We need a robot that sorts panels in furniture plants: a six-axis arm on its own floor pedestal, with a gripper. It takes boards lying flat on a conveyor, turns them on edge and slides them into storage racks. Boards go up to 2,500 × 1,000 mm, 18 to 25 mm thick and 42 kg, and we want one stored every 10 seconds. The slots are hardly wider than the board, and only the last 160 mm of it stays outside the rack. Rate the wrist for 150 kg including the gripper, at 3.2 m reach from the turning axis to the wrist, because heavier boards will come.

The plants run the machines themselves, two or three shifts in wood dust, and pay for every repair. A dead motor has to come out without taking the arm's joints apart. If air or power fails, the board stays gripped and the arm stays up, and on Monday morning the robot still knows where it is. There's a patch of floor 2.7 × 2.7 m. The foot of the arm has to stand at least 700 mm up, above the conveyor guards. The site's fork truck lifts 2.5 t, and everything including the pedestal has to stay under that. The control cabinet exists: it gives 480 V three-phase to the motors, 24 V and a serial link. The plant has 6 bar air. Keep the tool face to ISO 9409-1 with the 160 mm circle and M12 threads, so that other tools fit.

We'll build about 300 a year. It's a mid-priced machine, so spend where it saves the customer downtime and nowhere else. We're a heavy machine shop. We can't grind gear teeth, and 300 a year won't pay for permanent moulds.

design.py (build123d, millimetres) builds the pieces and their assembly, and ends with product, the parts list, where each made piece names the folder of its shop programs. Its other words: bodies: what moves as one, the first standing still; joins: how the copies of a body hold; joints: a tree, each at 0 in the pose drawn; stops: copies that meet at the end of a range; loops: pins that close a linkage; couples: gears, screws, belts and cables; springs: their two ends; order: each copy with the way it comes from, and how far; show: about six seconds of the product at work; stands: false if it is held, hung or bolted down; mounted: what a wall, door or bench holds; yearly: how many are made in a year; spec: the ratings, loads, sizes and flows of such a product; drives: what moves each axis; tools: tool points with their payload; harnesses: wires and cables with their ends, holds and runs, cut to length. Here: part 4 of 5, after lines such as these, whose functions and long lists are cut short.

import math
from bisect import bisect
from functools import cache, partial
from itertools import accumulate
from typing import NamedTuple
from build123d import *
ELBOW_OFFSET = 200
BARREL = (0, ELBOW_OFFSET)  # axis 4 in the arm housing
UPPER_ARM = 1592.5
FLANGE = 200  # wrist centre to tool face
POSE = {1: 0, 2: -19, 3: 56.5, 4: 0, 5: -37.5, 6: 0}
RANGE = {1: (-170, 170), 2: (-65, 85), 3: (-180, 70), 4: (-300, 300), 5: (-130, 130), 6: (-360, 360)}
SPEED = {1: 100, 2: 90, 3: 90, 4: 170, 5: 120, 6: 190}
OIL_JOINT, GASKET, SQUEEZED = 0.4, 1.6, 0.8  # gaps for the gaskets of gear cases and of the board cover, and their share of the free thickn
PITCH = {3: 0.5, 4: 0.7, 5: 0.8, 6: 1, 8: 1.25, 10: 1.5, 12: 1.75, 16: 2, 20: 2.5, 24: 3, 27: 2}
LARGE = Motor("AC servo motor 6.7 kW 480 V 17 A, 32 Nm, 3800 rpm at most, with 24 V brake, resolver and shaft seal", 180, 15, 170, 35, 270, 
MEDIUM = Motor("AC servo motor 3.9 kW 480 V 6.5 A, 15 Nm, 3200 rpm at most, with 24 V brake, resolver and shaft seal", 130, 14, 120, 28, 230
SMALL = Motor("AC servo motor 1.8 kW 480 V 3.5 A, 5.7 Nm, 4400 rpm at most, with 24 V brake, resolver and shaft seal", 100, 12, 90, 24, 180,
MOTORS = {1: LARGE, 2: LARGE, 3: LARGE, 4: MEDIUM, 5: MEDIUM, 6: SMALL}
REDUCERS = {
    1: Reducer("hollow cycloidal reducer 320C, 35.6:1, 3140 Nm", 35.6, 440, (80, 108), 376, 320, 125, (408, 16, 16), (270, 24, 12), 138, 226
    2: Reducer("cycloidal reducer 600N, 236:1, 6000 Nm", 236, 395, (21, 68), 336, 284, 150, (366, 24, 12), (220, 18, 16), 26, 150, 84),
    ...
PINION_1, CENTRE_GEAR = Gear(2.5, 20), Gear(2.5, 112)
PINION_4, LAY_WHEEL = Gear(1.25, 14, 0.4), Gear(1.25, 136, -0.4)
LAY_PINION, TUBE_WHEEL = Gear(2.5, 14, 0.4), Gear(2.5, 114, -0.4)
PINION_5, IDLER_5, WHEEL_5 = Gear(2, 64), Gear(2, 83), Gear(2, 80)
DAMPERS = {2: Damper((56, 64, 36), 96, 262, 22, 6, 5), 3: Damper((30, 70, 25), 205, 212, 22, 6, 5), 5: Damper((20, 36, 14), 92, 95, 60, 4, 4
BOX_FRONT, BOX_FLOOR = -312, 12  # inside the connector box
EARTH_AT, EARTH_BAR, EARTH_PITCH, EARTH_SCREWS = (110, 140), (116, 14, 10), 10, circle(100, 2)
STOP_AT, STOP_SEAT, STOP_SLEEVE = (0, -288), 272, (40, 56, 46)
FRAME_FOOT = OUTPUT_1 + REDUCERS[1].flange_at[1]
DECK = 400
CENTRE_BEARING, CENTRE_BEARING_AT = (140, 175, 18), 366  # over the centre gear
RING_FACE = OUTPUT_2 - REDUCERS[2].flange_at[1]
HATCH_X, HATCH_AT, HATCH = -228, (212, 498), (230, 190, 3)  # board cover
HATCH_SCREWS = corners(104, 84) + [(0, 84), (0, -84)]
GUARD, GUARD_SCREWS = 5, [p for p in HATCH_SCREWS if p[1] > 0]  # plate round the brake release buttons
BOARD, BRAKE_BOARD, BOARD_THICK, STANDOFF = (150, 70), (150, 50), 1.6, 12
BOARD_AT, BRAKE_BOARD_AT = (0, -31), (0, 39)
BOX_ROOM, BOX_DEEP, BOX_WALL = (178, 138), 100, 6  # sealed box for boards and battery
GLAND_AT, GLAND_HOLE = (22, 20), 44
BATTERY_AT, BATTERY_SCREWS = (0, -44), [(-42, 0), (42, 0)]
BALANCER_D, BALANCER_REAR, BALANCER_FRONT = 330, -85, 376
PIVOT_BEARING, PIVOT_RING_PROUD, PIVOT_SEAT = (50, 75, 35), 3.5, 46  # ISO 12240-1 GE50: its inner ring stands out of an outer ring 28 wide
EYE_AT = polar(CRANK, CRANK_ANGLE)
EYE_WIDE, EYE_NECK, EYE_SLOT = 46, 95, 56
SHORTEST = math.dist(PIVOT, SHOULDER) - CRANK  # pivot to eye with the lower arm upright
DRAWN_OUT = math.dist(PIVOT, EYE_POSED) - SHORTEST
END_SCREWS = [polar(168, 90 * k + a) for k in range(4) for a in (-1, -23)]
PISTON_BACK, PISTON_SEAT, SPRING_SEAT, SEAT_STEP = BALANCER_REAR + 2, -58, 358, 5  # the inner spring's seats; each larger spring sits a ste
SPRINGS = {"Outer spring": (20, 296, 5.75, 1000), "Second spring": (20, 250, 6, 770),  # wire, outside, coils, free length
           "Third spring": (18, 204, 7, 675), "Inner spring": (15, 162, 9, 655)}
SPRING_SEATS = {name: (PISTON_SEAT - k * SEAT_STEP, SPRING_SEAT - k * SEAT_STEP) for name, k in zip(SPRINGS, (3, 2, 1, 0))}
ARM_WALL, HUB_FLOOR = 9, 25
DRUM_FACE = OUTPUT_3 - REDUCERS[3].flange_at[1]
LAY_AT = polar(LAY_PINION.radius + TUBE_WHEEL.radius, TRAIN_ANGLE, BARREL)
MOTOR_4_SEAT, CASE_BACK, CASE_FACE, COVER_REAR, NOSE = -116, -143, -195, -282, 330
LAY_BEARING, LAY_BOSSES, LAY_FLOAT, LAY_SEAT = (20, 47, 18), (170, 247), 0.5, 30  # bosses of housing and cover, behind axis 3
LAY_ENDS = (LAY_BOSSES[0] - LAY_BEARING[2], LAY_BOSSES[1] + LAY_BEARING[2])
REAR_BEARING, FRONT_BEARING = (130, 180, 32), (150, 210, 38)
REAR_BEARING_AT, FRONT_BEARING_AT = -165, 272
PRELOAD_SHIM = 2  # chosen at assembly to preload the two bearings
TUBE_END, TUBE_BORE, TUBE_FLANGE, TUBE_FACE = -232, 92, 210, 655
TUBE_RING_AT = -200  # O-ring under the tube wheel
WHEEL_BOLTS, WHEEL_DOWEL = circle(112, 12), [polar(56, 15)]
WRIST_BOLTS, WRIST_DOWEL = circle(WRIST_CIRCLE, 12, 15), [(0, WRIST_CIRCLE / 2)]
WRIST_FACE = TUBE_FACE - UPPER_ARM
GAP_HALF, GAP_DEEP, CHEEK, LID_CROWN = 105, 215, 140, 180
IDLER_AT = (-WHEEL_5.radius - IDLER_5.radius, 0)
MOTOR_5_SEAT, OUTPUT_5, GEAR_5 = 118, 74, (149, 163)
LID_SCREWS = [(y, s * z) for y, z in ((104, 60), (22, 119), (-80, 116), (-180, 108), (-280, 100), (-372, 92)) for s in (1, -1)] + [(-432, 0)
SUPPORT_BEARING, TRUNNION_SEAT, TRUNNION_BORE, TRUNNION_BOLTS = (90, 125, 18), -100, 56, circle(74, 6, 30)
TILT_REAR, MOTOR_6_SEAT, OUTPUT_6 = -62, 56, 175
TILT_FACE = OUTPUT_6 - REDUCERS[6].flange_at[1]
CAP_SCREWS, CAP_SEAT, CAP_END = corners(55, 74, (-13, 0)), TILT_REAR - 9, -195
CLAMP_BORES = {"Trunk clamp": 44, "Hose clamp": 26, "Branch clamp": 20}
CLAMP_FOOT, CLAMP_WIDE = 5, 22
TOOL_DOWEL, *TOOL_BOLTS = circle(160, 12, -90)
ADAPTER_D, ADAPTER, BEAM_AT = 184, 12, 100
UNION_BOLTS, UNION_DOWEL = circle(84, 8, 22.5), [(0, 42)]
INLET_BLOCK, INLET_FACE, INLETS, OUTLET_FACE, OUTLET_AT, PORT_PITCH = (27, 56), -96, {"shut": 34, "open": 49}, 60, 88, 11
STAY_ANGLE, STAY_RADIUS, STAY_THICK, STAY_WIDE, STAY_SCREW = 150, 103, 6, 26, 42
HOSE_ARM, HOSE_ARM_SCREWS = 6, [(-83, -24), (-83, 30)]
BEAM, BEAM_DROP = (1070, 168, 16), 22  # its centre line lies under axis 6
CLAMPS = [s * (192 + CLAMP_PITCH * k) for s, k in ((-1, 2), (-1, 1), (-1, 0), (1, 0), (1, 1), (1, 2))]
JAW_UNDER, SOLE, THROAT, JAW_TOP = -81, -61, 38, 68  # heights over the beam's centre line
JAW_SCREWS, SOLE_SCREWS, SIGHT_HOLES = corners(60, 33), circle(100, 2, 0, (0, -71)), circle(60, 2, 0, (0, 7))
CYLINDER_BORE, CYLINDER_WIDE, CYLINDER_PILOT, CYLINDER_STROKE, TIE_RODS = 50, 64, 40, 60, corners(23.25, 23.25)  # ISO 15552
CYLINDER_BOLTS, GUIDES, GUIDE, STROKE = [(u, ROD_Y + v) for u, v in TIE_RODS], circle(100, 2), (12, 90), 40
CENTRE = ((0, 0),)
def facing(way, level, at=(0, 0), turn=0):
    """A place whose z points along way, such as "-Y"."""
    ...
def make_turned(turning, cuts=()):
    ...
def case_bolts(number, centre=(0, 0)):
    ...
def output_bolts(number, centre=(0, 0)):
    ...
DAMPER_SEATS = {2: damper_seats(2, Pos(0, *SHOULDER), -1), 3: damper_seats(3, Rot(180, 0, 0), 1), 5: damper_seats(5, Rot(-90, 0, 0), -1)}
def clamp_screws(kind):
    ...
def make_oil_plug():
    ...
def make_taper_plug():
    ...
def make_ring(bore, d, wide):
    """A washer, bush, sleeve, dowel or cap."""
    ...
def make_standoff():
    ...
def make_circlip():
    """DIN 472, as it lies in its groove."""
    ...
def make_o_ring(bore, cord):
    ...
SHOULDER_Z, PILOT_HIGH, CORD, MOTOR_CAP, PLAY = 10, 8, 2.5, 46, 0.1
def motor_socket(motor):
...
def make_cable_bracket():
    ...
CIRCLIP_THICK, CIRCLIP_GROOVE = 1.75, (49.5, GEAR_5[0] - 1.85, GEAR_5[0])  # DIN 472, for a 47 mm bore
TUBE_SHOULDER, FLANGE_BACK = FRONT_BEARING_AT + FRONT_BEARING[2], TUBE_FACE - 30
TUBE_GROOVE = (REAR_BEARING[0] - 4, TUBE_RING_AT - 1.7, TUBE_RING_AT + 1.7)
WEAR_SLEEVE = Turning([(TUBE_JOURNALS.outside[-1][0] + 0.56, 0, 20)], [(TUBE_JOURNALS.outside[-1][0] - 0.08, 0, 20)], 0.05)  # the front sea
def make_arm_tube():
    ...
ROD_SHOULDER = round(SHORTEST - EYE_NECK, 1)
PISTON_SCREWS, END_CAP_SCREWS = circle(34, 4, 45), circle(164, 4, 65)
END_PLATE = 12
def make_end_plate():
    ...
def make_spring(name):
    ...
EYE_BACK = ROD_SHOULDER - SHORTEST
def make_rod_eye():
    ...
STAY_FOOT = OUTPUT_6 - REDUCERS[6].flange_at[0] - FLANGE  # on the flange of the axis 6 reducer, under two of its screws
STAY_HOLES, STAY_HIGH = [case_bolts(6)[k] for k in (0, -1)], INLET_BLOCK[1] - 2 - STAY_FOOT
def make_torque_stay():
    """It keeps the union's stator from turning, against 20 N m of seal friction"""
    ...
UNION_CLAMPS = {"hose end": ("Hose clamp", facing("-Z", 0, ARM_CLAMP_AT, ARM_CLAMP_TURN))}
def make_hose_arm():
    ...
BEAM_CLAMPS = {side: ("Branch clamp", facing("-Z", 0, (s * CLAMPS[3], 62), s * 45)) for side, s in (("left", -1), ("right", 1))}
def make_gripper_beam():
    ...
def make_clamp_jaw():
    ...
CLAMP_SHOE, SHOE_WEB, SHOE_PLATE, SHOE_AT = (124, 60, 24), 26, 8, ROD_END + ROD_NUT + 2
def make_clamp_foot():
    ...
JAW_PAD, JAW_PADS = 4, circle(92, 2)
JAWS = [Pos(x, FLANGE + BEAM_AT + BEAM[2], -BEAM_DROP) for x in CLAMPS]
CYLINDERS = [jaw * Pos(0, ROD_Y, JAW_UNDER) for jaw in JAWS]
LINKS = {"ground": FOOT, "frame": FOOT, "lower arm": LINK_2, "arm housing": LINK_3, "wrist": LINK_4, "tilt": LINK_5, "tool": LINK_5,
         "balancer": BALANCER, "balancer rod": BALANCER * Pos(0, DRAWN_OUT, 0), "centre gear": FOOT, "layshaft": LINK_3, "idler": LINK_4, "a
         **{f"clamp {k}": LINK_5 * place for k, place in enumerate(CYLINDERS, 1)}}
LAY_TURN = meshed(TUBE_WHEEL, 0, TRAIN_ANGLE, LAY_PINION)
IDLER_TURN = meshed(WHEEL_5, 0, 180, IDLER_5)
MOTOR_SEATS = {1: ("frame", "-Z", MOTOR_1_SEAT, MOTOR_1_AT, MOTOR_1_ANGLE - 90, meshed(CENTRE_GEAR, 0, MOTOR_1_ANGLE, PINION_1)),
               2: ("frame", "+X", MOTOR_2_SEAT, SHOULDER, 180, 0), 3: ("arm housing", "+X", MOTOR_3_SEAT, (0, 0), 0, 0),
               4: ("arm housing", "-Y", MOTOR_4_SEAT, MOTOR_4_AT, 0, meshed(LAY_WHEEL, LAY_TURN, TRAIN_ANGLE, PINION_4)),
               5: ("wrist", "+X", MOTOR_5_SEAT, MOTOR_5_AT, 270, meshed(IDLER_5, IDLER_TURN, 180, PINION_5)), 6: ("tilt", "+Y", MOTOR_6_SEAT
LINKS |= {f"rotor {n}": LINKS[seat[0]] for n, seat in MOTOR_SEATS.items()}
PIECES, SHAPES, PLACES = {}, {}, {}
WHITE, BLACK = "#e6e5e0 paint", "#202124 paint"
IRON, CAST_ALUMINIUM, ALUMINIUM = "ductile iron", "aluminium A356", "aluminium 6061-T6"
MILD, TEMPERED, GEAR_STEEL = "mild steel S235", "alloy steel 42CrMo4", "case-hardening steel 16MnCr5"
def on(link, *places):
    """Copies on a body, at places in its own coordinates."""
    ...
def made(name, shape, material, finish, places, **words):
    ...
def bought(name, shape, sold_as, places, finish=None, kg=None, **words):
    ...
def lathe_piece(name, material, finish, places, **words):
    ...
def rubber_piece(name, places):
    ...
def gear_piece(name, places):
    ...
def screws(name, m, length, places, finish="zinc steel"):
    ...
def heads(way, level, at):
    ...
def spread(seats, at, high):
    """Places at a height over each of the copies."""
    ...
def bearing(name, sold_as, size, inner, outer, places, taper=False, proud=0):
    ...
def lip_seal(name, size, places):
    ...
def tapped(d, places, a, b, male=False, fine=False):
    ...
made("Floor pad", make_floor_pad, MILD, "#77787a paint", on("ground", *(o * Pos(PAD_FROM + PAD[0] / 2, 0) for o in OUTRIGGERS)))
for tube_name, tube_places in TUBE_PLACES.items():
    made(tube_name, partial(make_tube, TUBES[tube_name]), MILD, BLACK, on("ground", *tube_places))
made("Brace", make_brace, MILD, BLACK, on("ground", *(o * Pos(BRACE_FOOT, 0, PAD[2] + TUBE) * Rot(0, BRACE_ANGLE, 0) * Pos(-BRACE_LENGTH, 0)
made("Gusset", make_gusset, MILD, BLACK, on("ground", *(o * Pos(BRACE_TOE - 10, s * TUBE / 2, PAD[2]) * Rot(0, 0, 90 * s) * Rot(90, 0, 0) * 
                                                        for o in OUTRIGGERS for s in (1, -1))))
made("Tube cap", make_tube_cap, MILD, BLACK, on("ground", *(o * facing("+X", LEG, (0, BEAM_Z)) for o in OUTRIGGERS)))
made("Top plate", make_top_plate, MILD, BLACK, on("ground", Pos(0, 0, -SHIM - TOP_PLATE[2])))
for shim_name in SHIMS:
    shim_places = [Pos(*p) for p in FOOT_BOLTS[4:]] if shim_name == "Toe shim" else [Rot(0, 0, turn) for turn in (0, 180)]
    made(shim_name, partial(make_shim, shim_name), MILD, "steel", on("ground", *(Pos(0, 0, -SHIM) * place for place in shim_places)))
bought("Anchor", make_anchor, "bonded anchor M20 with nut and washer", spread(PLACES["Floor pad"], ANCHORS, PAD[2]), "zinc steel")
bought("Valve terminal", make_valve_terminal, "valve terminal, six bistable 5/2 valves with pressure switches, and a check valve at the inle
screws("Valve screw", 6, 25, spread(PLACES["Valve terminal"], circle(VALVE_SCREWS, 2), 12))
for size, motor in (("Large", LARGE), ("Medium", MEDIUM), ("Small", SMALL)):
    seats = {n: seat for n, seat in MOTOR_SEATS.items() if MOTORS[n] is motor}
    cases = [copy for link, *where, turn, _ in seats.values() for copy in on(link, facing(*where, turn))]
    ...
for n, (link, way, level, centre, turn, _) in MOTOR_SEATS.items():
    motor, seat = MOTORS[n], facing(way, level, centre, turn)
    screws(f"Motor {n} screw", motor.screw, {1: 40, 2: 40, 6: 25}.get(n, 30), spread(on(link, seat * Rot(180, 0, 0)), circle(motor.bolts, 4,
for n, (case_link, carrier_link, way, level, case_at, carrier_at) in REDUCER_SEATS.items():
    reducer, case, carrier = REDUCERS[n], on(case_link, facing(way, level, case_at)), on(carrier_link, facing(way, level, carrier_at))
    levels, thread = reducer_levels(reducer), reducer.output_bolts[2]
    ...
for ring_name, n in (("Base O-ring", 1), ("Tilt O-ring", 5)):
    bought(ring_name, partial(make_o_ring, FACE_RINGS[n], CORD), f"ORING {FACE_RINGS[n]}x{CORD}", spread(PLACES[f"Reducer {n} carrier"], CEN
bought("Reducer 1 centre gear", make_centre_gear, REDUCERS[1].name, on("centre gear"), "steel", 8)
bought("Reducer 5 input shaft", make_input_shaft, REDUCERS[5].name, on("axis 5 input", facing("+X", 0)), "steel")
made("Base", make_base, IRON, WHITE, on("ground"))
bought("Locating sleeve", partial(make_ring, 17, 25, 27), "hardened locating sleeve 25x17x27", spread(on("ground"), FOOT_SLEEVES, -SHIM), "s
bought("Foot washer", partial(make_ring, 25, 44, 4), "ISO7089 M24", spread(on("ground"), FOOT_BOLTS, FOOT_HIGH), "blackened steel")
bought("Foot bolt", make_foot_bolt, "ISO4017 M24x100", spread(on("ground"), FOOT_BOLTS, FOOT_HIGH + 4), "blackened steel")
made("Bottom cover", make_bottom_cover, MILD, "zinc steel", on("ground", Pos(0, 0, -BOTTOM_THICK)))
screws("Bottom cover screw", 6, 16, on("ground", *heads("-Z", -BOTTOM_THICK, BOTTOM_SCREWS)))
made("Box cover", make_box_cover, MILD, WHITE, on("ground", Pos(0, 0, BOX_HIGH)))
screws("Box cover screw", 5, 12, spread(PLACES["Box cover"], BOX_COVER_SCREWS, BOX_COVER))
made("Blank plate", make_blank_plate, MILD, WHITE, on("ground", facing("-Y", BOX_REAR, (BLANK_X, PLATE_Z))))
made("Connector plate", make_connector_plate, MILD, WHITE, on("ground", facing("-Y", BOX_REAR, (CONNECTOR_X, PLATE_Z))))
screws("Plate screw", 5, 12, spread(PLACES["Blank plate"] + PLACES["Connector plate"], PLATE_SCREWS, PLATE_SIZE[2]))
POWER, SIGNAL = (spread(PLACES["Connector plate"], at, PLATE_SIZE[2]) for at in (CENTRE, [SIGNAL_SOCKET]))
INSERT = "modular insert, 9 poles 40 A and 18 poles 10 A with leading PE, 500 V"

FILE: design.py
bought("Power socket", make_power_socket, f"heavy-duty bulkhead socket size 16B, {INSERT}", POWER, "grey paint", 0.3, material="aluminium")
bought("Power plug", make_power_plug, f"heavy-duty hood size 16B with side entry, {INSERT}", POWER, "dark grey paint", 0.4, material="aluminium")
bought("Signal socket", make_signal_socket, "M23 flange socket, 12 poles", SIGNAL, "nickel", 0.06)
bought("Signal plug", make_signal_plug, "M23 cable plug, 12 poles", SIGNAL, "nickel", 0.1)
screws("Socket screw", 4, 10, spread(POWER, SOCKET_SCREWS, 4))
screws("Signal socket screw", 3, 8, spread(POWER, SIGNAL_SCREWS, 3))
bought("Earth bar", make_earth_bar, "brass earth terminal bar, 8 ways to 16 mm2", on("ground", facing("-Y", BOX_FRONT, EARTH_AT)), "brass", material="brass")
screws("Earth bar screw", 6, 20, spread(PLACES["Earth bar"], EARTH_SCREWS, EARTH_BAR[2]))
lathe_piece("Centre tube", "steel C45", "steel", on("ground"))
lathe_piece("Stop pin", "steel C45", "zinc steel", on("ground", Pos(*STOP_AT, STOP_SEAT)))
bought("Stop sleeve", partial(make_ring, *STOP_SLEEVE), "polyurethane buffer tube {}x{}x{}".format(*STOP_SLEEVE), PLACES["Stop pin"], "grey plastic", 0.06, material="polyurethane")
screws("Stop pin screw", 10, 80, spread(PLACES["Stop pin"], CENTRE, 10))
screws("Base screw", 12, 45, on("ground", *heads("-Z", 97, output_bolts(1))))

# ---------------------------------------------------------------- frame
made("Frame", make_frame, IRON, WHITE, on("frame"))
screws("Frame screw", 16, 50, spread(PLACES["Reducer 1 case"], case_bolts(1), -REDUCERS[1].flange_at[0]))
screws("Shoulder ring screw", 12, 70, spread(PLACES["Reducer 2 case"], case_bolts(2), -REDUCERS[2].flange_at[0]))
lip_seal("Centre tube seal", (110, 130, 12), on("frame", facing("-Z", DECK + 1)))
gear_piece("Axis 1 pinion", PLACES["Large motor rotor"][:1])
bearing("Centre gear bearing", "ball bearing 61828", CENTRE_BEARING, "centre gear", "frame", on("frame", Pos(0, 0, CENTRE_BEARING_AT)))
for n, link in ((2, "frame"), (3, "arm housing"), (5, "wrist")):
    damper = DAMPERS[n]
    bought(f"Axis {n} damper", partial(make_damper, n), "polyurethane buffer on a steel sole, {}x{}x{}".format(*damper.size), on(link, *DAMPER_SEATS[n]), "black plastic",
           2.4e-6 * math.prod(damper.size), material="polyurethane")
    screws(f"Axis {n} damper screw", damper.screw, 2 * damper.screw + 4, spread(PLACES[f"Axis {n} damper"], damper.screws, damper.sole))
BOARD_BOX = facing("+X", HATCH_X - BOX_WALL, HATCH_AT)
HATCH_PLACE = BOARD_BOX * Pos(0, 0, -GASKET - HATCH[2])
made("Board box", make_board_box, CAST_ALUMINIUM, WHITE, on("frame", BOARD_BOX))
bought("Box gland", make_box_gland, "split sealing grommet for 14 cables, 44 mm hole", spread(PLACES["Board box"], [GLAND_AT], BOX_DEEP), "black rubber", material="rubber NBR")
made("Board cover", make_board_cover, MILD, WHITE, on("frame", HATCH_PLACE))
rubber_piece("Cover gasket", on("frame", HATCH_PLACE * Pos(0, 0, HATCH[2])))
screws("Board cover screw", 6, 20, on("frame", *(HATCH_PLACE * p for p in heads("-Z", 0, [p for p in HATCH_SCREWS if p not in GUARD_SCREWS]))))
made("Button guard", make_button_guard, MILD, WHITE, on("frame", HATCH_PLACE * Pos(0, 0, -GUARD)))
screws("Guard screw", 6, 25, on("frame", *(HATCH_PLACE * p for p in heads("-Z", -GUARD, GUARD_SCREWS))))
bought("Standoff", make_standoff, f"STANDOFF M3x{STANDOFF}", spread(PLACES["Board cover"], STANDOFFS, 0))
made("Measurement board", make_measurement_board, "FR4", "green plastic", spread(PLACES["Board cover"], [BOARD_AT], STANDOFF))
made("Brake board", make_brake_board, "FR4", "green plastic", spread(PLACES["Board cover"], [BRAKE_BOARD_AT], STANDOFF))
screws("Board screw", 3, 8, spread(PLACES["Board cover"], STANDOFFS, STANDOFF + BOARD_THICK))
bought("Button boot", make_button_boot, "silicone push button boot for a 10 mm hole", spread(PLACES["Board cover"], BOOTS, 0), "black rubber", material="silicone")
bought("Battery", make_battery, "lithium battery pack 3.6 V 17 Ah with fuse and diode protection", on("frame", BOARD_BOX * facing("-Z", BOX_DEEP, BATTERY_AT)),
       "blue plastic", 0.12, material="ABS")
screws("Battery screw", 5, 10, spread(PLACES["Battery"], BATTERY_SCREWS, 3))

# ---------------------------------------------------------------- lower arm and balancer
made("Lower arm", make_lower_arm, IRON, WHITE, on("lower arm"))
screws("Shoulder screw", 16, 50, spread(PLACES["Reducer 2 carrier"], output_bolts(2), HUB_FLOOR))
screws("Elbow screw", 16, 50, spread(PLACES["Reducer 3 carrier"], output_bolts(3), HUB_FLOOR))
screws("Earth screw", 6, 12, on("lower arm", ARM_EARTH * Pos(0, 0, 1)))  # its head lies on the earth lead's lug
ALONG_ROD, BOTH_SIDES, EYE = facing("+Y", 0), (facing("+X", 0), facing("-X", 0)), Pos(0, SHORTEST, 0)
made("Balancer housing", make_balancer_housing, IRON, WHITE, on("balancer"))
made("End plate", make_end_plate, MILD, WHITE, on("balancer", facing("-Y", BALANCER_REAR)))
screws("End plate screw", 12, 35, spread(PLACES["End plate"], END_SCREWS, END_PLATE))
lathe_piece("End cap", ALUMINIUM, WHITE, spread(PLACES["End plate"], CENTRE, END_PLATE))
screws("End cap screw", 6, 16, spread(PLACES["End cap"], END_CAP_SCREWS, 6))
lathe_piece("Guide sleeve", "steel C45", "blackened steel", on("balancer", ALONG_ROD))
screws("Guide screw", 8, 25, spread(PLACES["Guide sleeve"], GUIDE_SCREWS, 388))
bought("Guide bush", partial(make_ring, 60, 65, 40), "PTFE-lined wrapped bush 60x65x40", on("balancer", facing("+Y", 270), facing("+Y", 340)), "bronze", material="bronze")
lip_seal("Rod seal", (60, 72, 8), on("balancer", facing("-Y", 388)))
for spring_name, (_, front_seat) in SPRING_SEATS.items():
    made(spring_name, partial(make_spring, spring_name), "spring steel", "blackened steel", on("balancer", facing("-Y", front_seat)))
lathe_piece("Piston", "steel C45", "steel", on("balancer rod", ALONG_ROD))
lathe_piece("Piston rod", TEMPERED, "chrome", on("balancer rod", ALONG_ROD), threads=tapped(27, CENTRE, ROD_SHOULDER + 5, ROD_SHOULDER + 32, True))
screws("Piston screw", 10, 60, on("balancer rod", *heads("-Y", PISTON_BACK, PISTON_SCREWS)))
made("Rod eye", make_rod_eye, IRON, WHITE, on("balancer rod", EYE * BOTH_SIDES[0]),
     threads=[{"male": False, "d": 27, "pitch": PITCH[27], "from": [EYE_BACK, 0, 0], "to": [EYE_BACK + 36, 0, 0]}])
bearing("Eye bearing", "spherical roller bearing 22208", (40, 80, 23), "lower arm", "balancer rod", on("balancer rod", EYE * facing("+X", -11.5)))
lathe_piece("Seal ring", "steel C45", "steel", on("balancer rod", *(EYE * side for side in BOTH_SIDES)))
lip_seal("Eye seal", (50, 68, 8), on("balancer rod", EYE * facing("-X", EYE_WIDE / 2), EYE * facing("+X", -EYE_WIDE / 2)))
lathe_piece("Eye spacer", "steel C45", "steel", on("lower arm", facing("+X", 0, EYE_AT)))
lathe_piece("Front shaft", TEMPERED, "blackened steel", PLACES["Eye spacer"])
screws("Front shaft screw", 16, 70, spread(PLACES["Front shaft"], CENTRE, 202))
lathe_piece("Pivot spacer", "steel C45", "blackened steel", on("balancer", *BOTH_SIDES))
bearing("Pivot bearing", "sealed spherical plain bearing GE50", PIVOT_BEARING, "balancer", "frame", spread(PLACES["Pivot spacer"], CENTRE, PIVOT_RING_AT), proud=PIVOT_RING_PROUD)
lathe_piece("Rear shaft", TEMPERED, "blackened steel", PLACES["Pivot spacer"])
screws("Rear shaft screw", 16, 65, spread(PLACES["Rear shaft"], CENTRE, 219))
bought("Pivot cap", partial(make_ring, 0, 75, 7), "bore sealing cap 75x7", [("frame", p) for _, p in spread(PLACES["Rear shaft"], CENTRE, 239)], "grey plastic", 0.04)
screws("Ear screw", 10, 16, on("frame", *(facing("+X", *seat) for seat in EAR_SCREWS)), WHITE)

# ---------------------------------------------------------------- arm housing and axis 4
BACKWARD, LAY = facing("-Y", 0, BARREL), facing("-Y", 0, LAY_AT, LAY_TURN)
ON_WRIST = Pos(0, -UPPER_ARM, -ELBOW_OFFSET)
made("Arm housing", make_arm_housing, IRON, WHITE, on("arm housing"))
screws("Elbow ring screw", 12, 70, spread(PLACES["Reducer 3 case"], case_bolts(3), -REDUCERS[3].flange_at[0]))
made("Gear cover", make_gear_cover, CAST_ALUMINIUM, WHITE, on("arm housing"))
rubber_piece("Gear cover gasket", on("arm housing", facing("-Y", CASE_FACE)))
bought("Cover dowel", partial(make_ring, 0, 6, 16), "ISO2338 6x16", spread(PLACES["Gear cover gasket"], COVER_DOWELS, -9))
screws("Gear cover screw", 8, 30, on("arm housing", *heads("-Y", CASE_FACE - 14, COVER_SCREWS)))
made("Arm tube", make_arm_tube, IRON, WHITE, on("wrist", facing("+Y", -UPPER_ARM)))
bought("Wear sleeve", partial(make_turned, WEAR_SLEEVE), "hard, lead-free ground seal wear sleeve for a 170 mm shaft", spread(PLACES["Arm tube"], CENTRE, TUBE_SHOULDER + 2), "steel")
bearing("Front tube bearing", "taper roller bearing 32930", FRONT_BEARING, "wrist", "arm housing", on("arm housing", facing("-Y", TUBE_SHOULDER, BARREL)), True)
bearing("Rear tube bearing", "taper roller bearing 32926", REAR_BEARING, "wrist", "arm housing", on("arm housing", facing("+Y", REAR_BEARING_AT, BARREL)), True)
lip_seal("Front tube seal", (170, FRONT_BEARING[1], 15), on("arm housing", facing("-Y", NOSE - 1, BARREL)))
lip_seal("Rear tube seal", (140, 165, 12), on("arm housing", facing("+Y", -261, BARREL)))
gear_piece("Tube wheel", on("wrist", ON_WRIST * BACKWARD))
bought("Preload shim", partial(make_ring, 130.1, 160, PRELOAD_SHIM), "shim rings DIN 988 130x160", spread(PLACES["Tube wheel"], CENTRE, -REAR_BEARING_AT), "steel")
bought("Tube O-ring", partial(make_o_ring, TUBE_GROOVE[0], CORD), f"ORING {TUBE_GROOVE[0]}x{CORD}", spread(PLACES["Arm tube"], CENTRE, TUBE_RING_AT))
screws("Tube wheel screw", 8, 40, spread(PLACES["Tube wheel"], WHEEL_BOLTS, 253))
bought("Wheel dowel", partial(make_ring, 0, 8, 30), "ISO2338 8x30", spread(PLACES["Tube wheel"], WHEEL_DOWEL, -TUBE_END - 13))
lathe_piece("Cable liner", "acetal (POM)", "black plastic", PLACES["Tube wheel"])  # its flange is caught behind the gear cover
gear_piece("Layshaft", on("layshaft", LAY))
gear_piece("Lay wheel", on("layshaft", LAY))
bought("Parallel key", make_parallel_key, "parallel key DIN 6885 A 8x7x22", on("layshaft", LAY), "steel")
# At the axis's peak torque the rear one bears 12 kN of its static 27. Its outer ring goes with the cover, and the tube wheel passes its inner ring.
bearing("Layshaft bearing", "cylindrical roller bearing NJ2204", LAY_BEARING, "layshaft", "arm housing", on("layshaft", *(LAY * Pos(0, 0, z) for z in (LAY_ENDS[0], LAY_BOSSES[1]))))
gear_piece("Axis 4 pinion", PLACES["Medium motor rotor"][:1])
made("Cable bracket", make_cable_bracket, MILD, "zinc steel", on("arm housing", Pos(0, 0, BRACKET_SEAT)))
screws("Bracket screw", 8, 25, spread(PLACES["Cable bracket"], BRACKET_SCREWS, BRACKET_THICK))

# ---------------------------------------------------------------- wrist
IDLER = facing("+X", 0, IDLER_AT, IDLER_TURN)
made("Wrist fork", make_wrist_fork, IRON, WHITE, on("wrist"))
screws("Wrist screw", 12, 50, on("wrist", *heads("-Y", FLANGE_BACK - UPPER_ARM, WRIST_BOLTS)))
bought("Wrist dowel", partial(make_ring, 0, 10, 24), "ISO2338 10x24", on("wrist", *heads("+Y", WRIST_FACE - 11.5, WRIST_DOWEL)))
made("Gear lid", make_gear_lid, CAST_ALUMINIUM, WHITE, on("wrist"))
rubber_piece("Gear lid gasket", on("wrist", facing("+X", CHEEK), facing("-X", -CHEEK)))  # the cable lid takes the same one
made("Cable lid", make_cable_lid, CAST_ALUMINIUM, WHITE, on("wrist"))
screws("Gear lid screw", 6, 20, on("wrist", *heads("+X", CHEEK + 10, LID_SCREWS)))
screws("Cable lid screw", 6, 20, on("wrist", *heads("-X", -CHEEK - 10, LID_SCREWS)))
gear_piece("Axis 5 pinion", PLACES["Medium motor rotor"][1:])
gear_piece("Axis 5 idler", on("idler", IDLER))
gear_piece("Axis 5 wheel", PLACES["Reducer 5 input shaft"])
bearing("Idler bearing", "BEARING 6204", (20, 47, 14), "wrist", "idler", on("idler", IDLER * Pos(0, 0, GEAR_5[0])))
bought("Idler circlip", make_circlip, "internal retaining ring (spring clip) DIN 472 47x1.75", spread(PLACES["Axis 5 idler"], CENTRE, CIRCLIP_GROOVE[1]),
       "blackened steel", material="spring steel", flexible=True)
lathe_piece("Idler pin", TEMPERED, "steel", on("wrist", IDLER))
lathe_piece("Idler spacer", "steel C45", "steel", on("wrist", IDLER))
screws("Idler screw", 8, 40, spread(PLACES["Idler pin"], CENTRE, 157.5))
screws("Cheek screw", 8, 30, on("wrist", *heads("+X", OUTPUT_5 + REDUCERS[5].flange_at[1], case_bolts(5))))
screws("Tilt screw", 12, 80, on("tilt", *heads("+X", OUTPUT_5 - reducer_levels(REDUCERS[5])[3], output_bolts(5))))
bearing("Support bearing", "sealed ball bearing 61918-2RS", SUPPORT_BEARING, "tilt", "wrist", on("wrist", facing("-X", -109)))
lathe_piece("Trunnion", "steel C45", "blackened steel", on("tilt", facing("-X", 0)))
screws("Trunnion screw", 6, 35, spread(PLACES["Trunnion"], TRUNNION_BOLTS, 121))
GROMMET = (12, TRUNNION_BORE + 0.6, 12)
bought("Trunnion grommet", partial(make_ring, *GROMMET), f"split strain relief grommet for a {TRUNNION_BORE} mm bore", spread(PLACES["Trunnion"], CENTRE, -TRUNNION_SEAT), "black rubber",
       material="rubber NBR")
made("Tilt housing", make_tilt_housing, IRON, WHITE, on("tilt"))
made("Motor cap", make_motor_cap, CAST_ALUMINIUM, WHITE, on("tilt"))
rubber_piece("Motor cap gasket", on("tilt", facing("-Y", TILT_REAR)))
screws("Motor cap screw", 6, 20, on("tilt", *heads("-Y", CAP_SEAT, CAP_SCREWS)))
TOOL_FACE = facing("+Y", FLANGE)
STAY = TOOL_FACE * Pos(0, 0, STAY_FOOT) * Rot(0, 0, STAY_ANGLE)
screws("Hand screw", 8, 30, spread(on("tilt", STAY), case_bolts(6)[1:-1], 0))
lathe_piece("Tool disc", TEMPERED, "nickel", on("tool", facing("+Y", 0)))
screws("Tool disc screw", 8, 25, spread(PLACES["Tool disc"], output_bolts(6), FLANGE - 14))

# ---------------------------------------------------------------- gripper
BEAM_BACK, HOSE_ARM_AT = TOOL_FACE * Pos(0, 0, BEAM_AT), TOOL_FACE * Pos(0, 0, INLET_BLOCK[1])
lathe_piece("Adapter", ALUMINIUM, "aluminium", on("tool", TOOL_FACE))
bought("Tool dowel", partial(make_ring, 0, 12, 24), "ISO2338 12x24", spread(PLACES["Adapter"], [TOOL_DOWEL], -14))
screws("Adapter screw", 12, 25, spread(PLACES["Adapter"], TOOL_BOLTS, ADAPTER), "blackened steel")
UNION = "pneumatic rotary union for a robot flange, 12 passages of 4 mm, 10 bar, 1500 Nm, with push-in fittings"
bought("Union rotor", make_union_rotor, UNION, on("tool", TOOL_FACE), "aluminium", 2.2, material="aluminium")
bought("Union stator", make_union_stator, UNION, on("tilt", TOOL_FACE), "aluminium", 1.3, material="aluminium",
       threads=[*tapped(6, HOSE_ARM_SCREWS, INLET_BLOCK[1], INLET_BLOCK[1] - 12),
                {"male": False, "d": 6, "pitch": PITCH[6], "from": list(STAY_SEAT.position), "to": list((STAY_SEAT * Pos(0, 0, -15)).position)}])
made("Torque stay", make_torque_stay, MILD, "zinc steel", on("tilt", STAY))
screws("Stay foot screw", 8, 35, spread(PLACES["Torque stay"], STAY_HOLES, STAY_THICK))
screws("Stay screw", 6, 20, spread(on("tilt", TOOL_FACE * STAY_SEAT), CENTRE, STAY_THICK))
made("Hose arm", make_hose_arm, MILD, "zinc steel", on("tilt", HOSE_ARM_AT))
screws("Hose arm screw", 6, 16, spread(PLACES["Hose arm"], HOSE_ARM_SCREWS, HOSE_ARM))
made("Gripper beam", make_gripper_beam, ALUMINIUM, "aluminium", on("tool", BEAM_BACK))
bought("Union dowel", partial(make_ring, 0, 8, 20), "ISO2338 8x20", [copy for z in (ADAPTER, BEAM_AT) for copy in spread(PLACES["Adapter"], UNION_DOWEL, z - 10)])
screws("Gripper screw", 10, 120, spread(PLACES["Gripper beam"], UNION_BOLTS, BEAM[2]), "blackened steel")
made("Clamp jaw", make_clamp_jaw, ALUMINIUM, "aluminium", on("tool", *JAWS))
for screw_name, m, length, at in (("Jaw screw", 6, 30, JAW_SCREWS), ("Sole screw", 10, 35, SOLE_SCREWS)):
    screws(screw_name, m, length, on("tool", *(jaw * p for jaw in JAWS for p in heads("-Y", -BEAM[2], at))), "blackened steel")
rubber_piece("Jaw pad", spread(PLACES["Clamp jaw"], JAW_PADS, THROAT - JAW_PAD))
AIR_CYLINDER = f"pneumatic tie-rod cylinder ISO 15552, bore {CYLINDER_BORE}, stroke {CYLINDER_STROKE}, with piloted check valve"
bought("Cylinder", make_cylinder, AIR_CYLINDER, on("tool", *CYLINDERS), "dark grey paint", 0.7, material="aluminium", threads=tapped(8, TIE_RODS, 0, -18))
bought("Cylinder barrel", make_cylinder_barrel, AIR_CYLINDER, PLACES["Cylinder"], "aluminium", 0.12, material="aluminium")
bought("Cylinder rod", make_cylinder_rod, AIR_CYLINDER, [copy for k in range(len(CLAMPS)) for copy in on(f"clamp {k + 1}")], "chrome", 0.45,
       threads=tapped(16, CENTRE, ROD_END, ROD_END + ROD_THREAD, True, True))
screws("Cylinder screw", 8, 35, spread(PLACES["Clamp jaw"], CYLINDER_BOLTS, SOLE), "blackened steel")
bought("Jaw bush", partial(make_turned, JAW_BUSH), "flanged polymer plain bush 12x16x20", spread(PLACES["Cylinder"], GUIDES, 0), "grey plastic", 0.004, material="acetal (POM)")
bought("Rod nut", make_rod_nut, "ISO4035 M16x1.5", spread(PLACES["Cylinder rod"], CENTRE, SHOE_AT - ROD_NUT))
made("Clamp foot", make_clamp_foot, ALUMINIUM, "black anodised aluminium", spread(PLACES["Cylinder rod"], CENTRE, SHOE_AT),
     threads=tapped(16, CENTRE, 0, CLAMP_SHOE[2], fine=True) + tapped(10, GUIDES, 0, CLAMP_SHOE[2]))
rubber_piece("Foot pad", spread(PLACES["Clamp foot"], CENTRE, CLAMP_SHOE[2]))
bought("Guide rod", make_guide_rod, "shoulder screw ISO 7379 {}x{}, M10".format(*GUIDE), [(link, p * facing("-Z", 0, at)) for link, p in PLACES["Clamp foot"] for at in GUIDES],
       "steel", 0.1, threads=tapped(10, CENTRE, 0, -16, True))

# ---------------------------------------------------------------- oil plugs and cable clamps
bought("Oil plug", make_oil_plug, "oil plug DIN 908 M12x1.5 with seal", on("frame", *FRAME_PLUGS) + on("arm housing", *HOUSING_PLUGS, *COVER_PLUGS) + on("wrist", *LID_PLUGS),
       "zinc steel", threads=tapped(12, CENTRE, 0, -12, True, True))
bought("Taper plug", make_taper_plug, "oil plug DIN 906 M12x1.5", on("frame", FRAME_DRAIN) + on("tilt", TILT_PLUG) + on("balancer", GREASE_PLUG), "zinc steel",
       threads=tapped(12, CENTRE, 0, -10, True, True))
HOLE_PLUGS = {"balancer": BALANCER_PLUGS, "arm housing": CASE_PLUGS, "wrist": FORK_PLUGS, "tilt": TILT_HOLE_PLUGS}  # they close the clamping holes that open into a room
bought("Hole plug", partial(make_ring, 0, 8.04, 6), "expanding sealing plug 8 mm", [copy for link, places in HOLE_PLUGS.items() for copy in on(link, *places)], WHITE)
HOLDS = {name: (kind, link, LINKS[link] * shift * place) for link, shift, seats in (
    ("ground", Pos(), BASE_CLAMPS), ("frame", Pos(), FRAME_CLAMPS), ("lower arm", Pos(), LOWER_ARM_CLAMPS), ("arm housing", Pos(), BRACKET_CLAMPS | HOUSING_CLAMPS),
    ("wrist", Pos(), WRIST_CLAMPS), ("tilt", HOSE_ARM_AT, UNION_CLAMPS), ("tool", BEAM_BACK, BEAM_CLAMPS)) for name, (kind, place) in seats.items()}
for kind, bore in CLAMP_BORES.items():
    bought(kind, partial(make_clamp, kind), f"rubber-lined cable saddle clamp {bore} mm", [seat[1:] for seat in HOLDS.values() if seat[0] == kind], "zinc steel", bore / 400)
CLAMP_HEADS = [copy for kind in CLAMP_BORES for copy in spread(PLACES[kind], clamp_screws(kind), CLAMP_FOOT)]
screws("Clamp screw", 6, 16, CLAMP_HEADS)
CLAMP_COPIES = {name: f"{kind}-{k}" for kind in CLAMP_BORES for k, name in enumerate((name for name, seat in HOLDS.items() if seat[0] == kind), 1)}

COPIES = {f"{name}-{k}": copy for name, places in PLACES.items() for k, copy in enumerate(places, 1)}


def names(*pieces):
    """The copies of pieces; a copy's own name stands for itself."""
    return [copy for piece in pieces for copy in ([piece] if piece in COPIES else (f"{piece}-{k + 1}" for k in range(len(PLACES[piece]))))]


def copies(name):
    piece = SHAPES[name]()
    return [place * piece for _, place in PLACES[name]]


def spot(place, *local):
    """A point of a body, a copy or a place, in the product's frame."""
    frame = place if isinstance(place, Location) else LINKS[place] if place in LINKS else COPIES[place][1]
    return [round(v, 6) for v in (frame * Pos(*local or (0, 0, 0))).position]


def heading(place, *local):
    return [round((b - a) / 1000, 8) for a, b in zip(spot(place), spot(place, *(1000 * v for v in local or (0, 0, 1))))]


# ================================================================ joins
def paired(first, second, kind):
    """Joins each copy of the first piece to its copy of the second."""
    ones, others = names(first), names(second)
    return [[one, others[k * len(others) // len(ones)], kind] for k, one in enumerate(ones)]


def hole_plugs(link):
    return [copy for copy in names("Hole plug") if COPIES[copy][0] == link]


RUNNERS = ["Cross beam-1"] * 2 + ["Cross beam-2"] * 2 + names("Leg")  # under each outrigger
WELDS = [  # fillet welds, MAG
    *(pair for k, runner in enumerate(RUNNERS, 1) for pair in (
        (runner, f"Floor pad-{k}"), (runner, f"Tube cap-{k}"), (runner, f"Brace-{k}"), (f"Brace-{k}", f"Post-{(k - 1) % 4 + 1}"),
        *((f"Gusset-{2 * k - side}", other) for side in (0, 1) for other in (runner, f"Floor pad-{k}")))),
    *(pair for k, (row, side) in enumerate(((1, 1), (1, 2), (2, 2), (2, 1)), 1) for pair in (
        (f"Post-{k}", f"Cross beam-{row}"), (f"Leg-{k}", f"Cross beam-{row}"), (f"Side rail-{side}", f"Cross beam-{row}"),
        (f"Post-{k}", f"Cross rail-{row}"), (f"Post-{k}", f"Side rail-{side + 2}"), (f"Post-{k}", "Top plate-1"))),
    *((rail, "Top plate-1") for rail in names("Cross rail", "Side rail-3", "Side rail-4", *SHIMS)),
]

# Screws and the rod's thread are set with threadlocker, which also seals those that open into an oil room. Pinions are keyed and shrunk on warm.
# Bought seals, caps and dowels are drawn at their nominal size; their own tolerances give the fit
PRESSED = [("Centre tube", "Base"), ("Centre tube seal", "Frame"), ("Standoff", "Board cover"), ("Button boot", "Board cover"), ("Locating sleeve", "Base"),
           ("Axis 1 pinion", "Large motor rotor-1"), ("Input gear 2", "Large motor rotor-2"), ("Input gear 3", "Large motor rotor-3"),
           ("Axis 4 pinion", "Medium motor rotor-1"), ("Axis 5 pinion", "Medium motor rotor-2"), ("Input gear 6", "Small motor rotor"),
           ("Guide bush", "Guide sleeve"), ("Rod seal", "Guide sleeve"), ("Eye bearing outer ring", "Rod eye"), ("Seal ring", "Rod eye"), ("Eye seal", "Seal ring"),
           ("Pivot bearing outer ring", "Frame"), ("Pivot cap", "Frame"), ("Front tube seal", "Arm housing"), ("Rear tube seal", "Gear cover"),
           *((f"{end} tube bearing {ring} ring", seat) for end in ("Front", "Rear") for ring, seat in (("inner", "Arm tube"), ("outer", "Arm housing"))),
           ("Layshaft bearing inner ring", "Layshaft"), ("Layshaft bearing outer ring-1", "Arm housing"), ("Layshaft bearing outer ring-2", "Gear cover"),
           ("Lay wheel", "Layshaft"), ("Cable liner", "Arm tube"), ("Wear sleeve", "Arm tube"), ("Wheel dowel", "Arm tube"), ("Wrist dowel", "Arm tube"), ("Axis 5 wheel", "Reducer 5 input shaft"),
           ("Idler bearing outer ring", "Axis 5 idler"), ("Support bearing outer ring", "Wrist fork"), ("Support bearing inner ring", "Trunnion"),
           ("Union dowel-1", "Adapter"), ("Union dowel-2", "Gripper beam"), ("Jaw bush", "Clamp jaw"), ("Tool dowel", "Tool disc"), ("Cover dowel", "Arm housing"), ("Box gland", "Board box"),
           ("Centre gear bearing outer ring", "Frame"), ("Centre gear bearing inner ring", "Reducer 1 centre gear"), ("Trunnion grommet", "Trunnion"),
           *((plug, casting) for link, casting in zip(HOLE_PLUGS, ("Balancer housing", "Arm housing", "Wrist fork", "Tilt housing")) for plug in hole_plugs(link)),
           ("Power plug", "Power socket"), ("Signal plug", "Signal socket")]  # the hood is latched by two levers and the round plug has a coupling nut
JOINS = [*([*pair, "weld"] for pair in WELDS), *(join for pair in PRESSED for join in paired(*pair, "press")), *paired("Jaw pad", "Clamp jaw", "glue"),
         *paired("Foot pad", "Clamp foot", "glue")]


# ================================================================ joints and drives
def hinge(name, parent, child, place, axis=(0, 0, 1), at=(0, 0, 0), **words):
    return {"name": name, "type": "hinge", "on": parent, "moves": child, "at": spot(place, *at), "axis": heading(place, *axis), **words}


def motor_copy(n, part):
    size, k = {1: ("Large", 1), 2: ("Large", 2), 3: ("Large", 3), 4: ("Medium", 1), 5: ("Medium", 2), 6: ("Small", 1)}[n]
    return [f"{size} motor bearing-{2 * k - 1}", f"{size} motor bearing-{2 * k}"] if part == "bearings" else f"{size} {part}-{k}"


CHAIN = ["ground", "frame", "lower arm", "arm housing", "wrist", "tilt", "tool"]
AXES = {1: ((0, 0, 1), (0, 0, FRAME_FOOT)), 2: ((-1, 0, 0), (RING_FACE, 0, 0)), 3: ((-1, 0, 0), (DRUM_FACE, 0, 0)),
        4: ((0, 1, 0), (0, FRONT_BEARING_AT - UPPER_ARM, 0)), 5: ((-1, 0, 0), (FLANGE_5, 0, 0)), 6: ((0, 1, 0), (0, TILT_FACE, 0))}
FINGERS = range(1, len(CLAMPS) + 1)
JOINTS = [
    *(hinge(f"axis {n}", CHAIN[n - 1], CHAIN[n], CHAIN[n], *AXES[n], range=[end - POSE[n] for end in RANGE[n]]) for n in AXES),
    *(hinge(f"rotor {n}", MOTOR_SEATS[n][0], f"rotor {n}", motor_copy(n, "motor rotor")) for n in AXES),
    hinge("centre gear", "frame", "centre gear", "frame", at=(0, 0, FRAME_FOOT)),
    hinge("layshaft", "arm housing", "layshaft", "Layshaft bearing inner ring-1"),
    hinge("idler", "wrist", "idler", "Idler bearing inner ring-1"),
    hinge("axis 5 input", "wrist", "axis 5 input", "Reducer 5 input shaft-1", at=(0, 0, FLANGE_5)),
    hinge("balancer swing", "frame", "balancer", "balancer", (1, 0, 0)),
    {**hinge("balancer stroke", "balancer", "balancer rod", "Guide bush-2"), "type": "slide", "range": [-DRAWN_OUT, 218 - DRAWN_OUT]},
    *({**hinge(f"clamp {k}", "tool", f"clamp {k}", f"clamp {k}"), "type": "slide", "range": [0, STROKE]} for k in FINGERS),
]


def geared(follows, drive, follower, driver, ratio, **words):
    return {"follows": follows, "drive": drive, "ratio": ratio, "between": names(follower, driver), **words}


COUPLES = [
    geared("centre gear", "axis 1", "Reducer 1 centre gear", "Reducer 1 carrier", -REDUCERS[1].ratio, unit=True),
    geared("rotor 1", "centre gear", "Axis 1 pinion", "Reducer 1 centre gear", CENTRE_GEAR.teeth / PINION_1.teeth),
    geared("rotor 2", "axis 2", "Input gear 2", "Reducer 2 carrier", -REDUCERS[2].ratio, unit=True),
    geared("rotor 3", "axis 3", "Input gear 3", "Reducer 3 carrier", REDUCERS[3].ratio, unit=True),
    geared("layshaft", "axis 4", "Layshaft", "Tube wheel", TUBE_WHEEL.teeth / LAY_PINION.teeth),
    geared("rotor 4", "layshaft", "Axis 4 pinion", "Lay wheel", -LAY_WHEEL.teeth / PINION_4.teeth),
    geared("axis 5 input", "axis 5", "Reducer 5 input shaft", "Reducer 5 carrier", -REDUCERS[5].ratio, unit=True),
    geared("idler", "axis 5 input", "Axis 5 idler", "Axis 5 wheel", -WHEEL_5.teeth / IDLER_5.teeth),
    geared("rotor 5", "idler", "Axis 5 pinion", "Axis 5 idler", -IDLER_5.teeth / PINION_5.teeth),
    geared("rotor 6", "axis 6", "Input gear 6", "Reducer 6 carrier", REDUCERS[6].ratio, unit=True),
]
TORQUES = {1: (3100, 7800), 2: (6000, 15000), 3: (4900, 12000), 4: (1135, 2400), 5: (1135, 2600), 6: (570, 1500)}  # rated, peak: the least that motor, gearing and flange screws give
DRIVES = [*({"joint": f"axis {n}", "by": [motor_copy(n, "motor stator"), motor_copy(n, "motor rotor")], "rated": rated, "peak": peak, "speed": SPEED[n], "brake": True}
            for n, (rated, peak) in TORQUES.items()),
          *({"joint": f"clamp {k}", "by": [f"Cylinder-{k}", f"Cylinder rod-{k}"], "rated": 1100, "peak": 1175, "speed": 200} for k in FINGERS)]  # at 6 bar


# ================================================================ order of assembly
def put(*pieces, travel, way=(0, 0, 1), link=None):
    """One step: the copies come along the way, in the coordinates of a body or else of the first of them; from the other side if travel is negative."""
    all_copies = names(*pieces)
    return {"put": all_copies, "from": heading(link or all_copies[0], *(math.copysign(1, travel) * v for v in way)), "travel": abs(travel)}


def each(*pieces, travel, way=(0, 0, 1)):
    return [put(copy, travel=travel, way=way) for copy in names(*pieces)]


def drive_in(*pieces):
    """Screws, those that point the same way in one step."""
    batches = {}
    for copy in names(*pieces):
        batches.setdefault((copy.rpartition("-")[0], *(round(v, 3) for v in heading(copy))), []).append(copy)
    return [put(*batch, travel=int(PIECES[piece]["bought"].rpartition("x")[2]) + 2) for (piece, *_), batch in batches.items()]


def led(pieces, link, *moves):
    return {"put": pieces, "path": [heading(link, *move) for move in moves]}


def from_the_side(copy, lift, link, axis):
    """It comes radially toward an axis of a body, and then down its own."""
    along, offset = Vector(heading(link, *axis)), Vector(spot(copy)) - Vector(spot(link))
    return {"put": [copy], "path": [heading(copy, 0, 0, lift), list(300 * (offset - along * offset.dot(along)).normalized())]}


def aside(name, steps, link, *moves):
    """A group that is built on the bench, and its way in."""
    return [{"group": name, "steps": steps}, led([f"@{name}"], link, *moves)]


def first(*pieces):
    return {"put": names(*pieces)}


def rings(name, k=1):
    return f"{name} inner ring-{k}", f"{name} outer ring-{k}"


def fit_reducer(n, travel, *more):
    parts = [name for name in PIECES if name.startswith(f"Reducer {n} ")]
    return aside(f"reducer {n}", [first(*parts), put(f"Axis {n} O-ring", travel=-travel), *more], f"Reducer {n} case-1", (0, 0, travel))


def fit_motor(n, travel, pinion=None):
    parts = [motor_copy(n, f"motor {part}") for part in ("case", "stator", "rotor", "brake", "resolver", "seal")] + motor_copy(n, "bearings")
    steps = [first(*parts), put(motor_copy(n, "O-ring"), travel=50), *([put(pinion, travel=50)] if pinion else [])]
    return [*aside(f"motor {n}", steps, parts[0], (0, 0, -travel)), put(f"Motor {n} screw", travel=travel)]


def plug_holes(link):
    return each(*hole_plugs(link), travel=14)


def clamp_screw_copies(hold):
    k = list(CLAMP_COPIES).index(hold)
    return names("Clamp screw")[2 * k:2 * k + 2]


def fit_clamps(holds):
    return [step for hold in holds for step in (put(CLAMP_COPIES[hold], travel=30), *drive_in(*clamp_screw_copies(hold)))]


def fit_dampers(n):
    return [*each(f"Axis {n} damper", travel=20), *(put(screw, travel=DAMPERS[n].size[2] + 16) for screw in names(f"Axis {n} damper screw"))]


X_WAY, Y_WAY = (1, 0, 0), (0, 1, 0)
PEDESTAL_STEPS = [
    first("Cross beam-1"), put("Side rail-1", "Side rail-2", travel=150), put("Cross beam-2", travel=150), put("Leg", travel=150), put("Floor pad", travel=-50),
    *each("Tube cap", travel=30), put("Gusset", travel=130, link="ground"), put("Post", travel=100, link="ground"),
    put("Cross rail", travel=150), put("Side rail-3", "Side rail-4", travel=150), *each("Brace", travel=150), put("Top plate", travel=50),
    put(*SHIMS, travel=40), put("Anchor", travel=60), put("Locating sleeve", travel=40)]
FOOT_STEPS = [
    first("Frame"), put("Centre tube seal", travel=200), *fit_reducer(1, 200, put(*rings("Centre gear bearing"), travel=30)), *drive_in("Frame screw"),
    put("Base O-ring", travel=10), put("Base", travel=-200), *drive_in("Base screw"), put("Centre tube", travel=-460), put("Bottom cover", travel=-20), *drive_in("Bottom cover screw")]
HOUSING_STEPS = [
    first("Arm housing"), *plug_holes("arm housing"), *fit_reducer(3, 120), *drive_in("Elbow ring screw"), *fit_dampers(3),
    put(*rings("Front tube bearing"), travel=-80), put("Front tube seal", travel=-30),
    *aside("arm tube", [first("Arm tube"), put("Wear sleeve", travel=-580)], "Arm tube-1", (0, 0, 600)), put(*rings("Rear tube bearing"), travel=-110),
    put("Preload shim", travel=80), put("Tube O-ring", travel=-50),
    *aside("layshaft", [first("Layshaft"), put("Parallel key", travel=20, way=X_WAY), put("Lay wheel", travel=-50), put("Layshaft bearing inner ring-2", travel=30),
                        put(*rings("Layshaft bearing"), travel=-30)], "Layshaft-1", (0, 0, 80)),
    put("Wheel dowel", travel=30), put("Tube wheel", travel=90), *drive_in("Tube wheel screw"), put("Cable liner", travel=110),
    put("Cover dowel", travel=20), put("Gear cover gasket", travel=100),
    *aside("gear cover", [first("Gear cover"), put("Rear tube seal", travel=80), put("Layshaft bearing outer ring-2", travel=-80)], "arm housing", (0, -100, 0)),
    *drive_in("Gear cover screw"), put("Wrist dowel", travel=30)]
TILT_STEPS = [
    first("Tilt housing"), *plug_holes("tilt"), *fit_reducer(6, 60), *drive_in("Hand screw"), put("Torque stay", travel=60), *drive_in("Stay foot screw"),
    *fit_motor(6, 200, "Input gear 6"), put("Tool disc", travel=40), *drive_in("Tool disc screw"), put("Motor cap gasket", travel=80), put("Motor cap", travel=-100, way=Y_WAY), *drive_in("Motor cap screw")]
WRIST_STEPS = [
    first("Wrist fork"), *plug_holes("wrist"),
    *fit_motor(5, 320), *fit_dampers(5), *aside("hand", TILT_STEPS, "wrist", (0, 360, 0)), *fit_reducer(5, -100, put("Tilt O-ring", travel=10)), *drive_in("Cheek screw", "Tilt screw"),
    put(*rings("Support bearing"), travel=50), put("Trunnion", travel=60), *drive_in("Trunnion screw"), put("Axis 5 pinion", travel=50), put("Axis 5 wheel", travel=40),
    put("Idler spacer", travel=40), *aside("idler", [first("Axis 5 idler"), put(*rings("Idler bearing"), travel=-30), put("Idler circlip", travel=-15)], "wrist", (40, 0, 0)),
    put("Idler pin", travel=50), *drive_in("Idler screw"), put("Gear lid gasket-1", travel=40), put("Gear lid", travel=50, way=X_WAY), *drive_in("Gear lid screw")]
# A press compresses the springs until the end plate is on, the eye is screwed on, and a jack through the end plate pushes the rod out for pinning
BALANCER_STEPS = [
    first("Balancer housing"), *plug_holes("balancer"), put("Taper plug-3", travel=14),
    *aside("guide", [first("Guide sleeve"), put("Guide bush-1", travel=-50), put("Guide bush-2", travel=60), put("Rod seal", travel=-20)], "balancer", (0, 130, 0)),
    *drive_in("Guide screw"), put(*SPRINGS, travel=460),
    *aside("piston", [first("Piston rod"), put("Piston", travel=-30), *drive_in("Piston screw")], "balancer", (0, -560, 0)),
    put("End plate", travel=40), *drive_in("End plate screw"), put("End cap", travel=30), *drive_in("End cap screw"),
    *aside("rod eye", [first("Rod eye"), put(*rings("Eye bearing"), travel=50), *each("Seal ring", travel=20), *each("Eye seal", travel=-20), put("Eye spacer", travel=-30)],
           "balancer", (0, 50, 0))]
GRIPPER_STEPS = [
    first("Gripper beam"), put("Union dowel-2", travel=-20), put("Clamp jaw", travel=30, way=Y_WAY), *drive_in("Jaw screw", "Sole screw"), *fit_clamps(BEAM_CLAMPS),
    put("Jaw bush", travel=-25), put("Jaw pad", travel=150, way=Y_WAY), put("Cylinder", "Cylinder barrel", "Cylinder rod", travel=-100),
    led(names("Cylinder screw"), "tool", (0, 0, 60), (0, 100, 0)), led(names("Rod nut"), "tool", (0, 0, ROD_THREAD), (0, 90, 0)),
    led(names("Clamp foot"), "tool", (0, 0, CLAMP_SHOE[2]), (0, 100, 0)), put("Guide rod", travel=110), led(names("Foot pad"), "tool", (0, 0, 5), (0, 100, 0))]
UNION_STEPS = [
    put("Tool dowel", travel=30), put("Adapter", travel=30), *drive_in("Adapter screw"), put("Union dowel-1", travel=20), put("Union rotor", "Union stator", travel=60),
    *drive_in("Stay screw"), put("Hose arm", travel=60), *drive_in("Hose arm screw"), *fit_clamps(UNION_CLAMPS)]
ORDER = [
    *PEDESTAL_STEPS, *aside("foot", FOOT_STEPS, "ground", (0, 0, 100)),
    *(from_the_side(f"{piece}-{k}", 180 if k < 7 else 245, "ground", (0, 0, 1)) for k in range(1, 9) for piece in ("Foot washer", "Foot bolt")),
    *aside("stop", [first("Stop pin"), put("Stop sleeve", travel=-100)], "ground", (0, 0, 52), (0, -150, 0)), led(["Stop pin screw-1"], "ground", (0, 0, 124), (0, -150, 0)),
    *fit_reducer(2, 150), *drive_in("Shoulder ring screw"), *fit_dampers(2),
    put("Lower arm", travel=150, way=X_WAY), *drive_in("Shoulder screw"),
    *aside("upper arm", HOUSING_STEPS, "arm housing", (-100, 0, 0)), *drive_in("Elbow screw"),
    *aside("wrist", WRIST_STEPS, "wrist", (0, 60, 0)), *(from_the_side(screw, 52, "wrist", Y_WAY) for screw in names("Wrist screw")),
    *each("Oil plug", "Taper plug-1", "Taper plug-2", travel=14),
    *fit_motor(1, 400, "Axis 1 pinion"), *fit_motor(2, 220, "Input gear 2"), *fit_motor(3, 350, "Input gear 3"), *fit_motor(4, 100, "Axis 4 pinion"),
    *aside("balancer", BALANCER_STEPS, "balancer", (2, 0, 0), (0, -700, 0)), put("Front shaft", travel=200), *drive_in("Front shaft screw"),
    *each("Pivot spacer", travel=70), *(put(*rings("Pivot bearing", k), travel=60) for k in (1, 2)), *each("Rear shaft", travel=80), *drive_in("Rear shaft screw"),
    *each("Pivot cap", travel=20), *drive_in("Ear screw"), put("Cable bracket", travel=30), *drive_in("Bracket screw"),
    *UNION_STEPS, *aside("gripper", GRIPPER_STEPS, "tool", (0, 60, 0)), *drive_in("Gripper screw"), put("Valve terminal", travel=20), *drive_in("Valve screw"),
    *fit_clamps(FRAME_CLAMPS),
    *aside("board box", [first("Board box"), put("Box gland", travel=-120), put("Battery", travel=120), *drive_in("Battery screw")], "frame", (-130, 0, 0)),
    led(["Earth bar-1"], "ground", (0, -60, 0), (0, 0, 100)), led(names("Earth bar screw"), "ground", (0, -60, 0), (0, 0, 100)),
    *(led(pieces, "ground", (0, 0, 20), (0, -60, 0), (0, 0, 200)) for pieces in ([CLAMP_COPIES["foot"]], clamp_screw_copies("foot"))),
    *drive_in("Earth screw"), *fit_clamps(LOWER_ARM_CLAMPS | BRACKET_CLAMPS | HOUSING_CLAMPS | WRIST_CLAMPS),
    put("Trunnion grommet", travel=50),
    *aside("connector plate", [first("Connector plate"), put("Power socket", "Signal socket", travel=30), *drive_in("Socket screw", "Signal socket screw")], "ground", (0, -60, 0)),
    put("Blank plate", travel=30), *drive_in("Plate screw"), put("Cover gasket", travel=-30),
    *aside("board cover", [first("Board cover"), put("Standoff", travel=-20), put("Button boot", travel=-10), put("Measurement board", "Brake board", travel=20),
                           *drive_in("Board screw")], "frame", (-60, 0, 0)),
    *drive_in("Board cover screw"), put("Button guard", travel=-20), *drive_in("Guard screw"),
    put("Gear lid gasket-2", travel=60), put("Cable lid", travel=-60, way=X_WAY), *drive_in("Cable lid screw"),
    led(["Box cover-1"], "ground", (0, 0, 5), (0, -220, 0)), *drive_in("Box cover screw"), put("Power plug", "Signal plug", travel=40),
]

# ================================================================ wiring
# Supply, all from the controller's cabinet, whose stop circuit opens the drive contactors and cuts RELEASE, so that the brakes close:
#   motors 1 to 3      480 V three-phase, a drive each: 17 A, 43 A for a second; power socket pins 1 to 9 (40 A); three screened 6 mm2 single cores to each motor
#   motors 4 to 6      480 V three-phase, a drive each: 6.5, 6.5 and 3.5 A; power socket pins 10 to 18 (10 A); a screened cable to each motor
#   earth              the power socket's leading PE contact, which also bonds its housing and the motor cables' screens, to the earth bar in the base;
#                      from a way of its own there to each motor, and so to the casting that carries it, and to the lower arm
#   brakes 1 to 6      RELEASE, 24 V 3.8 A through the stop circuit, and +24V, which stays on and serves only the release buttons; power socket pins 19 to 21
#                      to the brake board, which feeds a fused pair to each motor. Without the cabinet, 24 V on pins 19 and 20 works the buttons
#   resolvers 1 to 6   24 V 0.2 A and RS-485; signal socket to the measurement board, and from it three twisted pairs to each motor, their screen on a pin of its own
#   turn counters      3.6 V from the battery to the measurement board, which goes on reading the resolvers when the 24 V is off
#   clamps 1 to 6      24 V 0.5 A and 6 bar to the valve terminal, and from it two hoses for each cylinder, which cross axis 6 in the rotary union
def resolver(n):
    return ["EXC_P", "EXC_N", f"SIN{n}_P", f"SIN{n}_N", f"COS{n}_P", f"COS{n}_N", "GND"]


MEASUREMENT_PLUGS = {"J1": ["+24V", "GND", "A", "B"], "J2": ["BAT", "GND"],
                     "J3": [net for n in (1, 2, 3) for net in resolver(n)] + ["GND"], "J4": [net for n in (4, 5, 6) for net in resolver(n)] + ["GND"] * 3}
BRAKE_PLUGS = {"J1": ["+24V", "GND", "RELEASE", "GND"], "J2": [f"BRAKE{n}" for n in MOTORS] + ["GND"] * len(MOTORS)}
PHASE_COLOURS, SIGNAL_COLOURS = ["brown", "black", "grey"], ["white", "brown", "green", "yellow", "grey", "pink", "black"]

SECTIONS = {LARGE: 6, MEDIUM: 1.25, SMALL: 0.5}  # mm2


def end(copy, by, at, out, place=None, **words):
    """A harness end on a copy; at, out, row and exit lie in the place's coordinates, or else in the copy's."""
    place = place or copy
    return {"on": copy, "by": by, "at": spot(place, *at), "out": heading(place, *out), **{k: heading(place, *v) if k in ("row", "exit") else v for k, v in words.items()}}


def motor_end(n, by, leaves=None):
    case = motor_copy(n, "motor case")
    plug = end(case, by, (0, 0, 0), (0, 0, 1), COPIES[case][1] * motor_socket(MOTORS[n]), row=X_WAY, fitted_in_place=True, keyed="by the length of its branch")
    plug |= {"amps": 30, "mm2": 6} if by.startswith("M23") else {}  # a hybrid insert: four power contacts for 630 V and nine for signals
    way = leaves and heading(COPIES[case][0], *leaves)
    return plug | ({"exit": way, "row": list(Vector(plug["out"]).cross(Vector(way)))} if way else {})


def breakout(link, at, along):
    return {"at": spot(link, *at), "along": heading(link, *Vector(along).normalized())}


def run(start, length, finish, link=None, *points, cover=None):
    return {"via": [start, length, *(spot(link, *p) for p in points), finish], **({"cover": cover} if cover else {})}


def cable(kind, start, pins, finish, first_pin, nets, colours, amps):
    cores = [[net, str(pin), str(first_pin + k), colour, amps] for k, (net, pin, colour) in enumerate(zip(nets, pins, colours))]
    return {"kind": f"{len(cores)}x{kind}", "from": start, "to": finish, "cores": cores}


def motor_cables(n):
    motor, first_pin = MOTORS[n], len(resolver(n)) * ((n - 1) % 3) + 1
    groups = [[0], [1], [2]] if motor is LARGE else [[0, 1, 2]]  # heavy cores run singly, to bear the twist of axis 1
    return [*(cable(f"{SECTIONS[motor]} screened robot cable", "power", [3 * n - 2 + k for k in group], f"motor {n}", group[0] + 1, [f"{'UVW'[k]}{n}" for k in group],
                    PHASE_COLOURS[group[0]:], motor.amps) for group in groups),
            cable("0.25 robot cable", "brakes", [n, n + 6], f"motor {n}", 5, [f"BRAKE{n}", "GND"], SIGNAL_COLOURS, motor.brake_amps),
            cable("0.14 screened robot cable", "resolvers 1-3" if n < 4 else "resolvers 4-6", range(first_pin, first_pin + 7), f"motor {n}", 7, resolver(n), SIGNAL_COLOURS, 0.04)]


EARTH_WIRES = [["PE", "power.PE", "earth bar.1", "10 mm2 green-yellow flex", 0], ["PE", "earth bar.2", "arm earth.1", "6 mm2 green-yellow flex", 0],
               *(["PE", f"earth bar.{n + 2}", f"motor {n}.4", f"{SECTIONS[motor]} mm2 green-yellow flex", 0] for n, motor in MOTORS.items())]
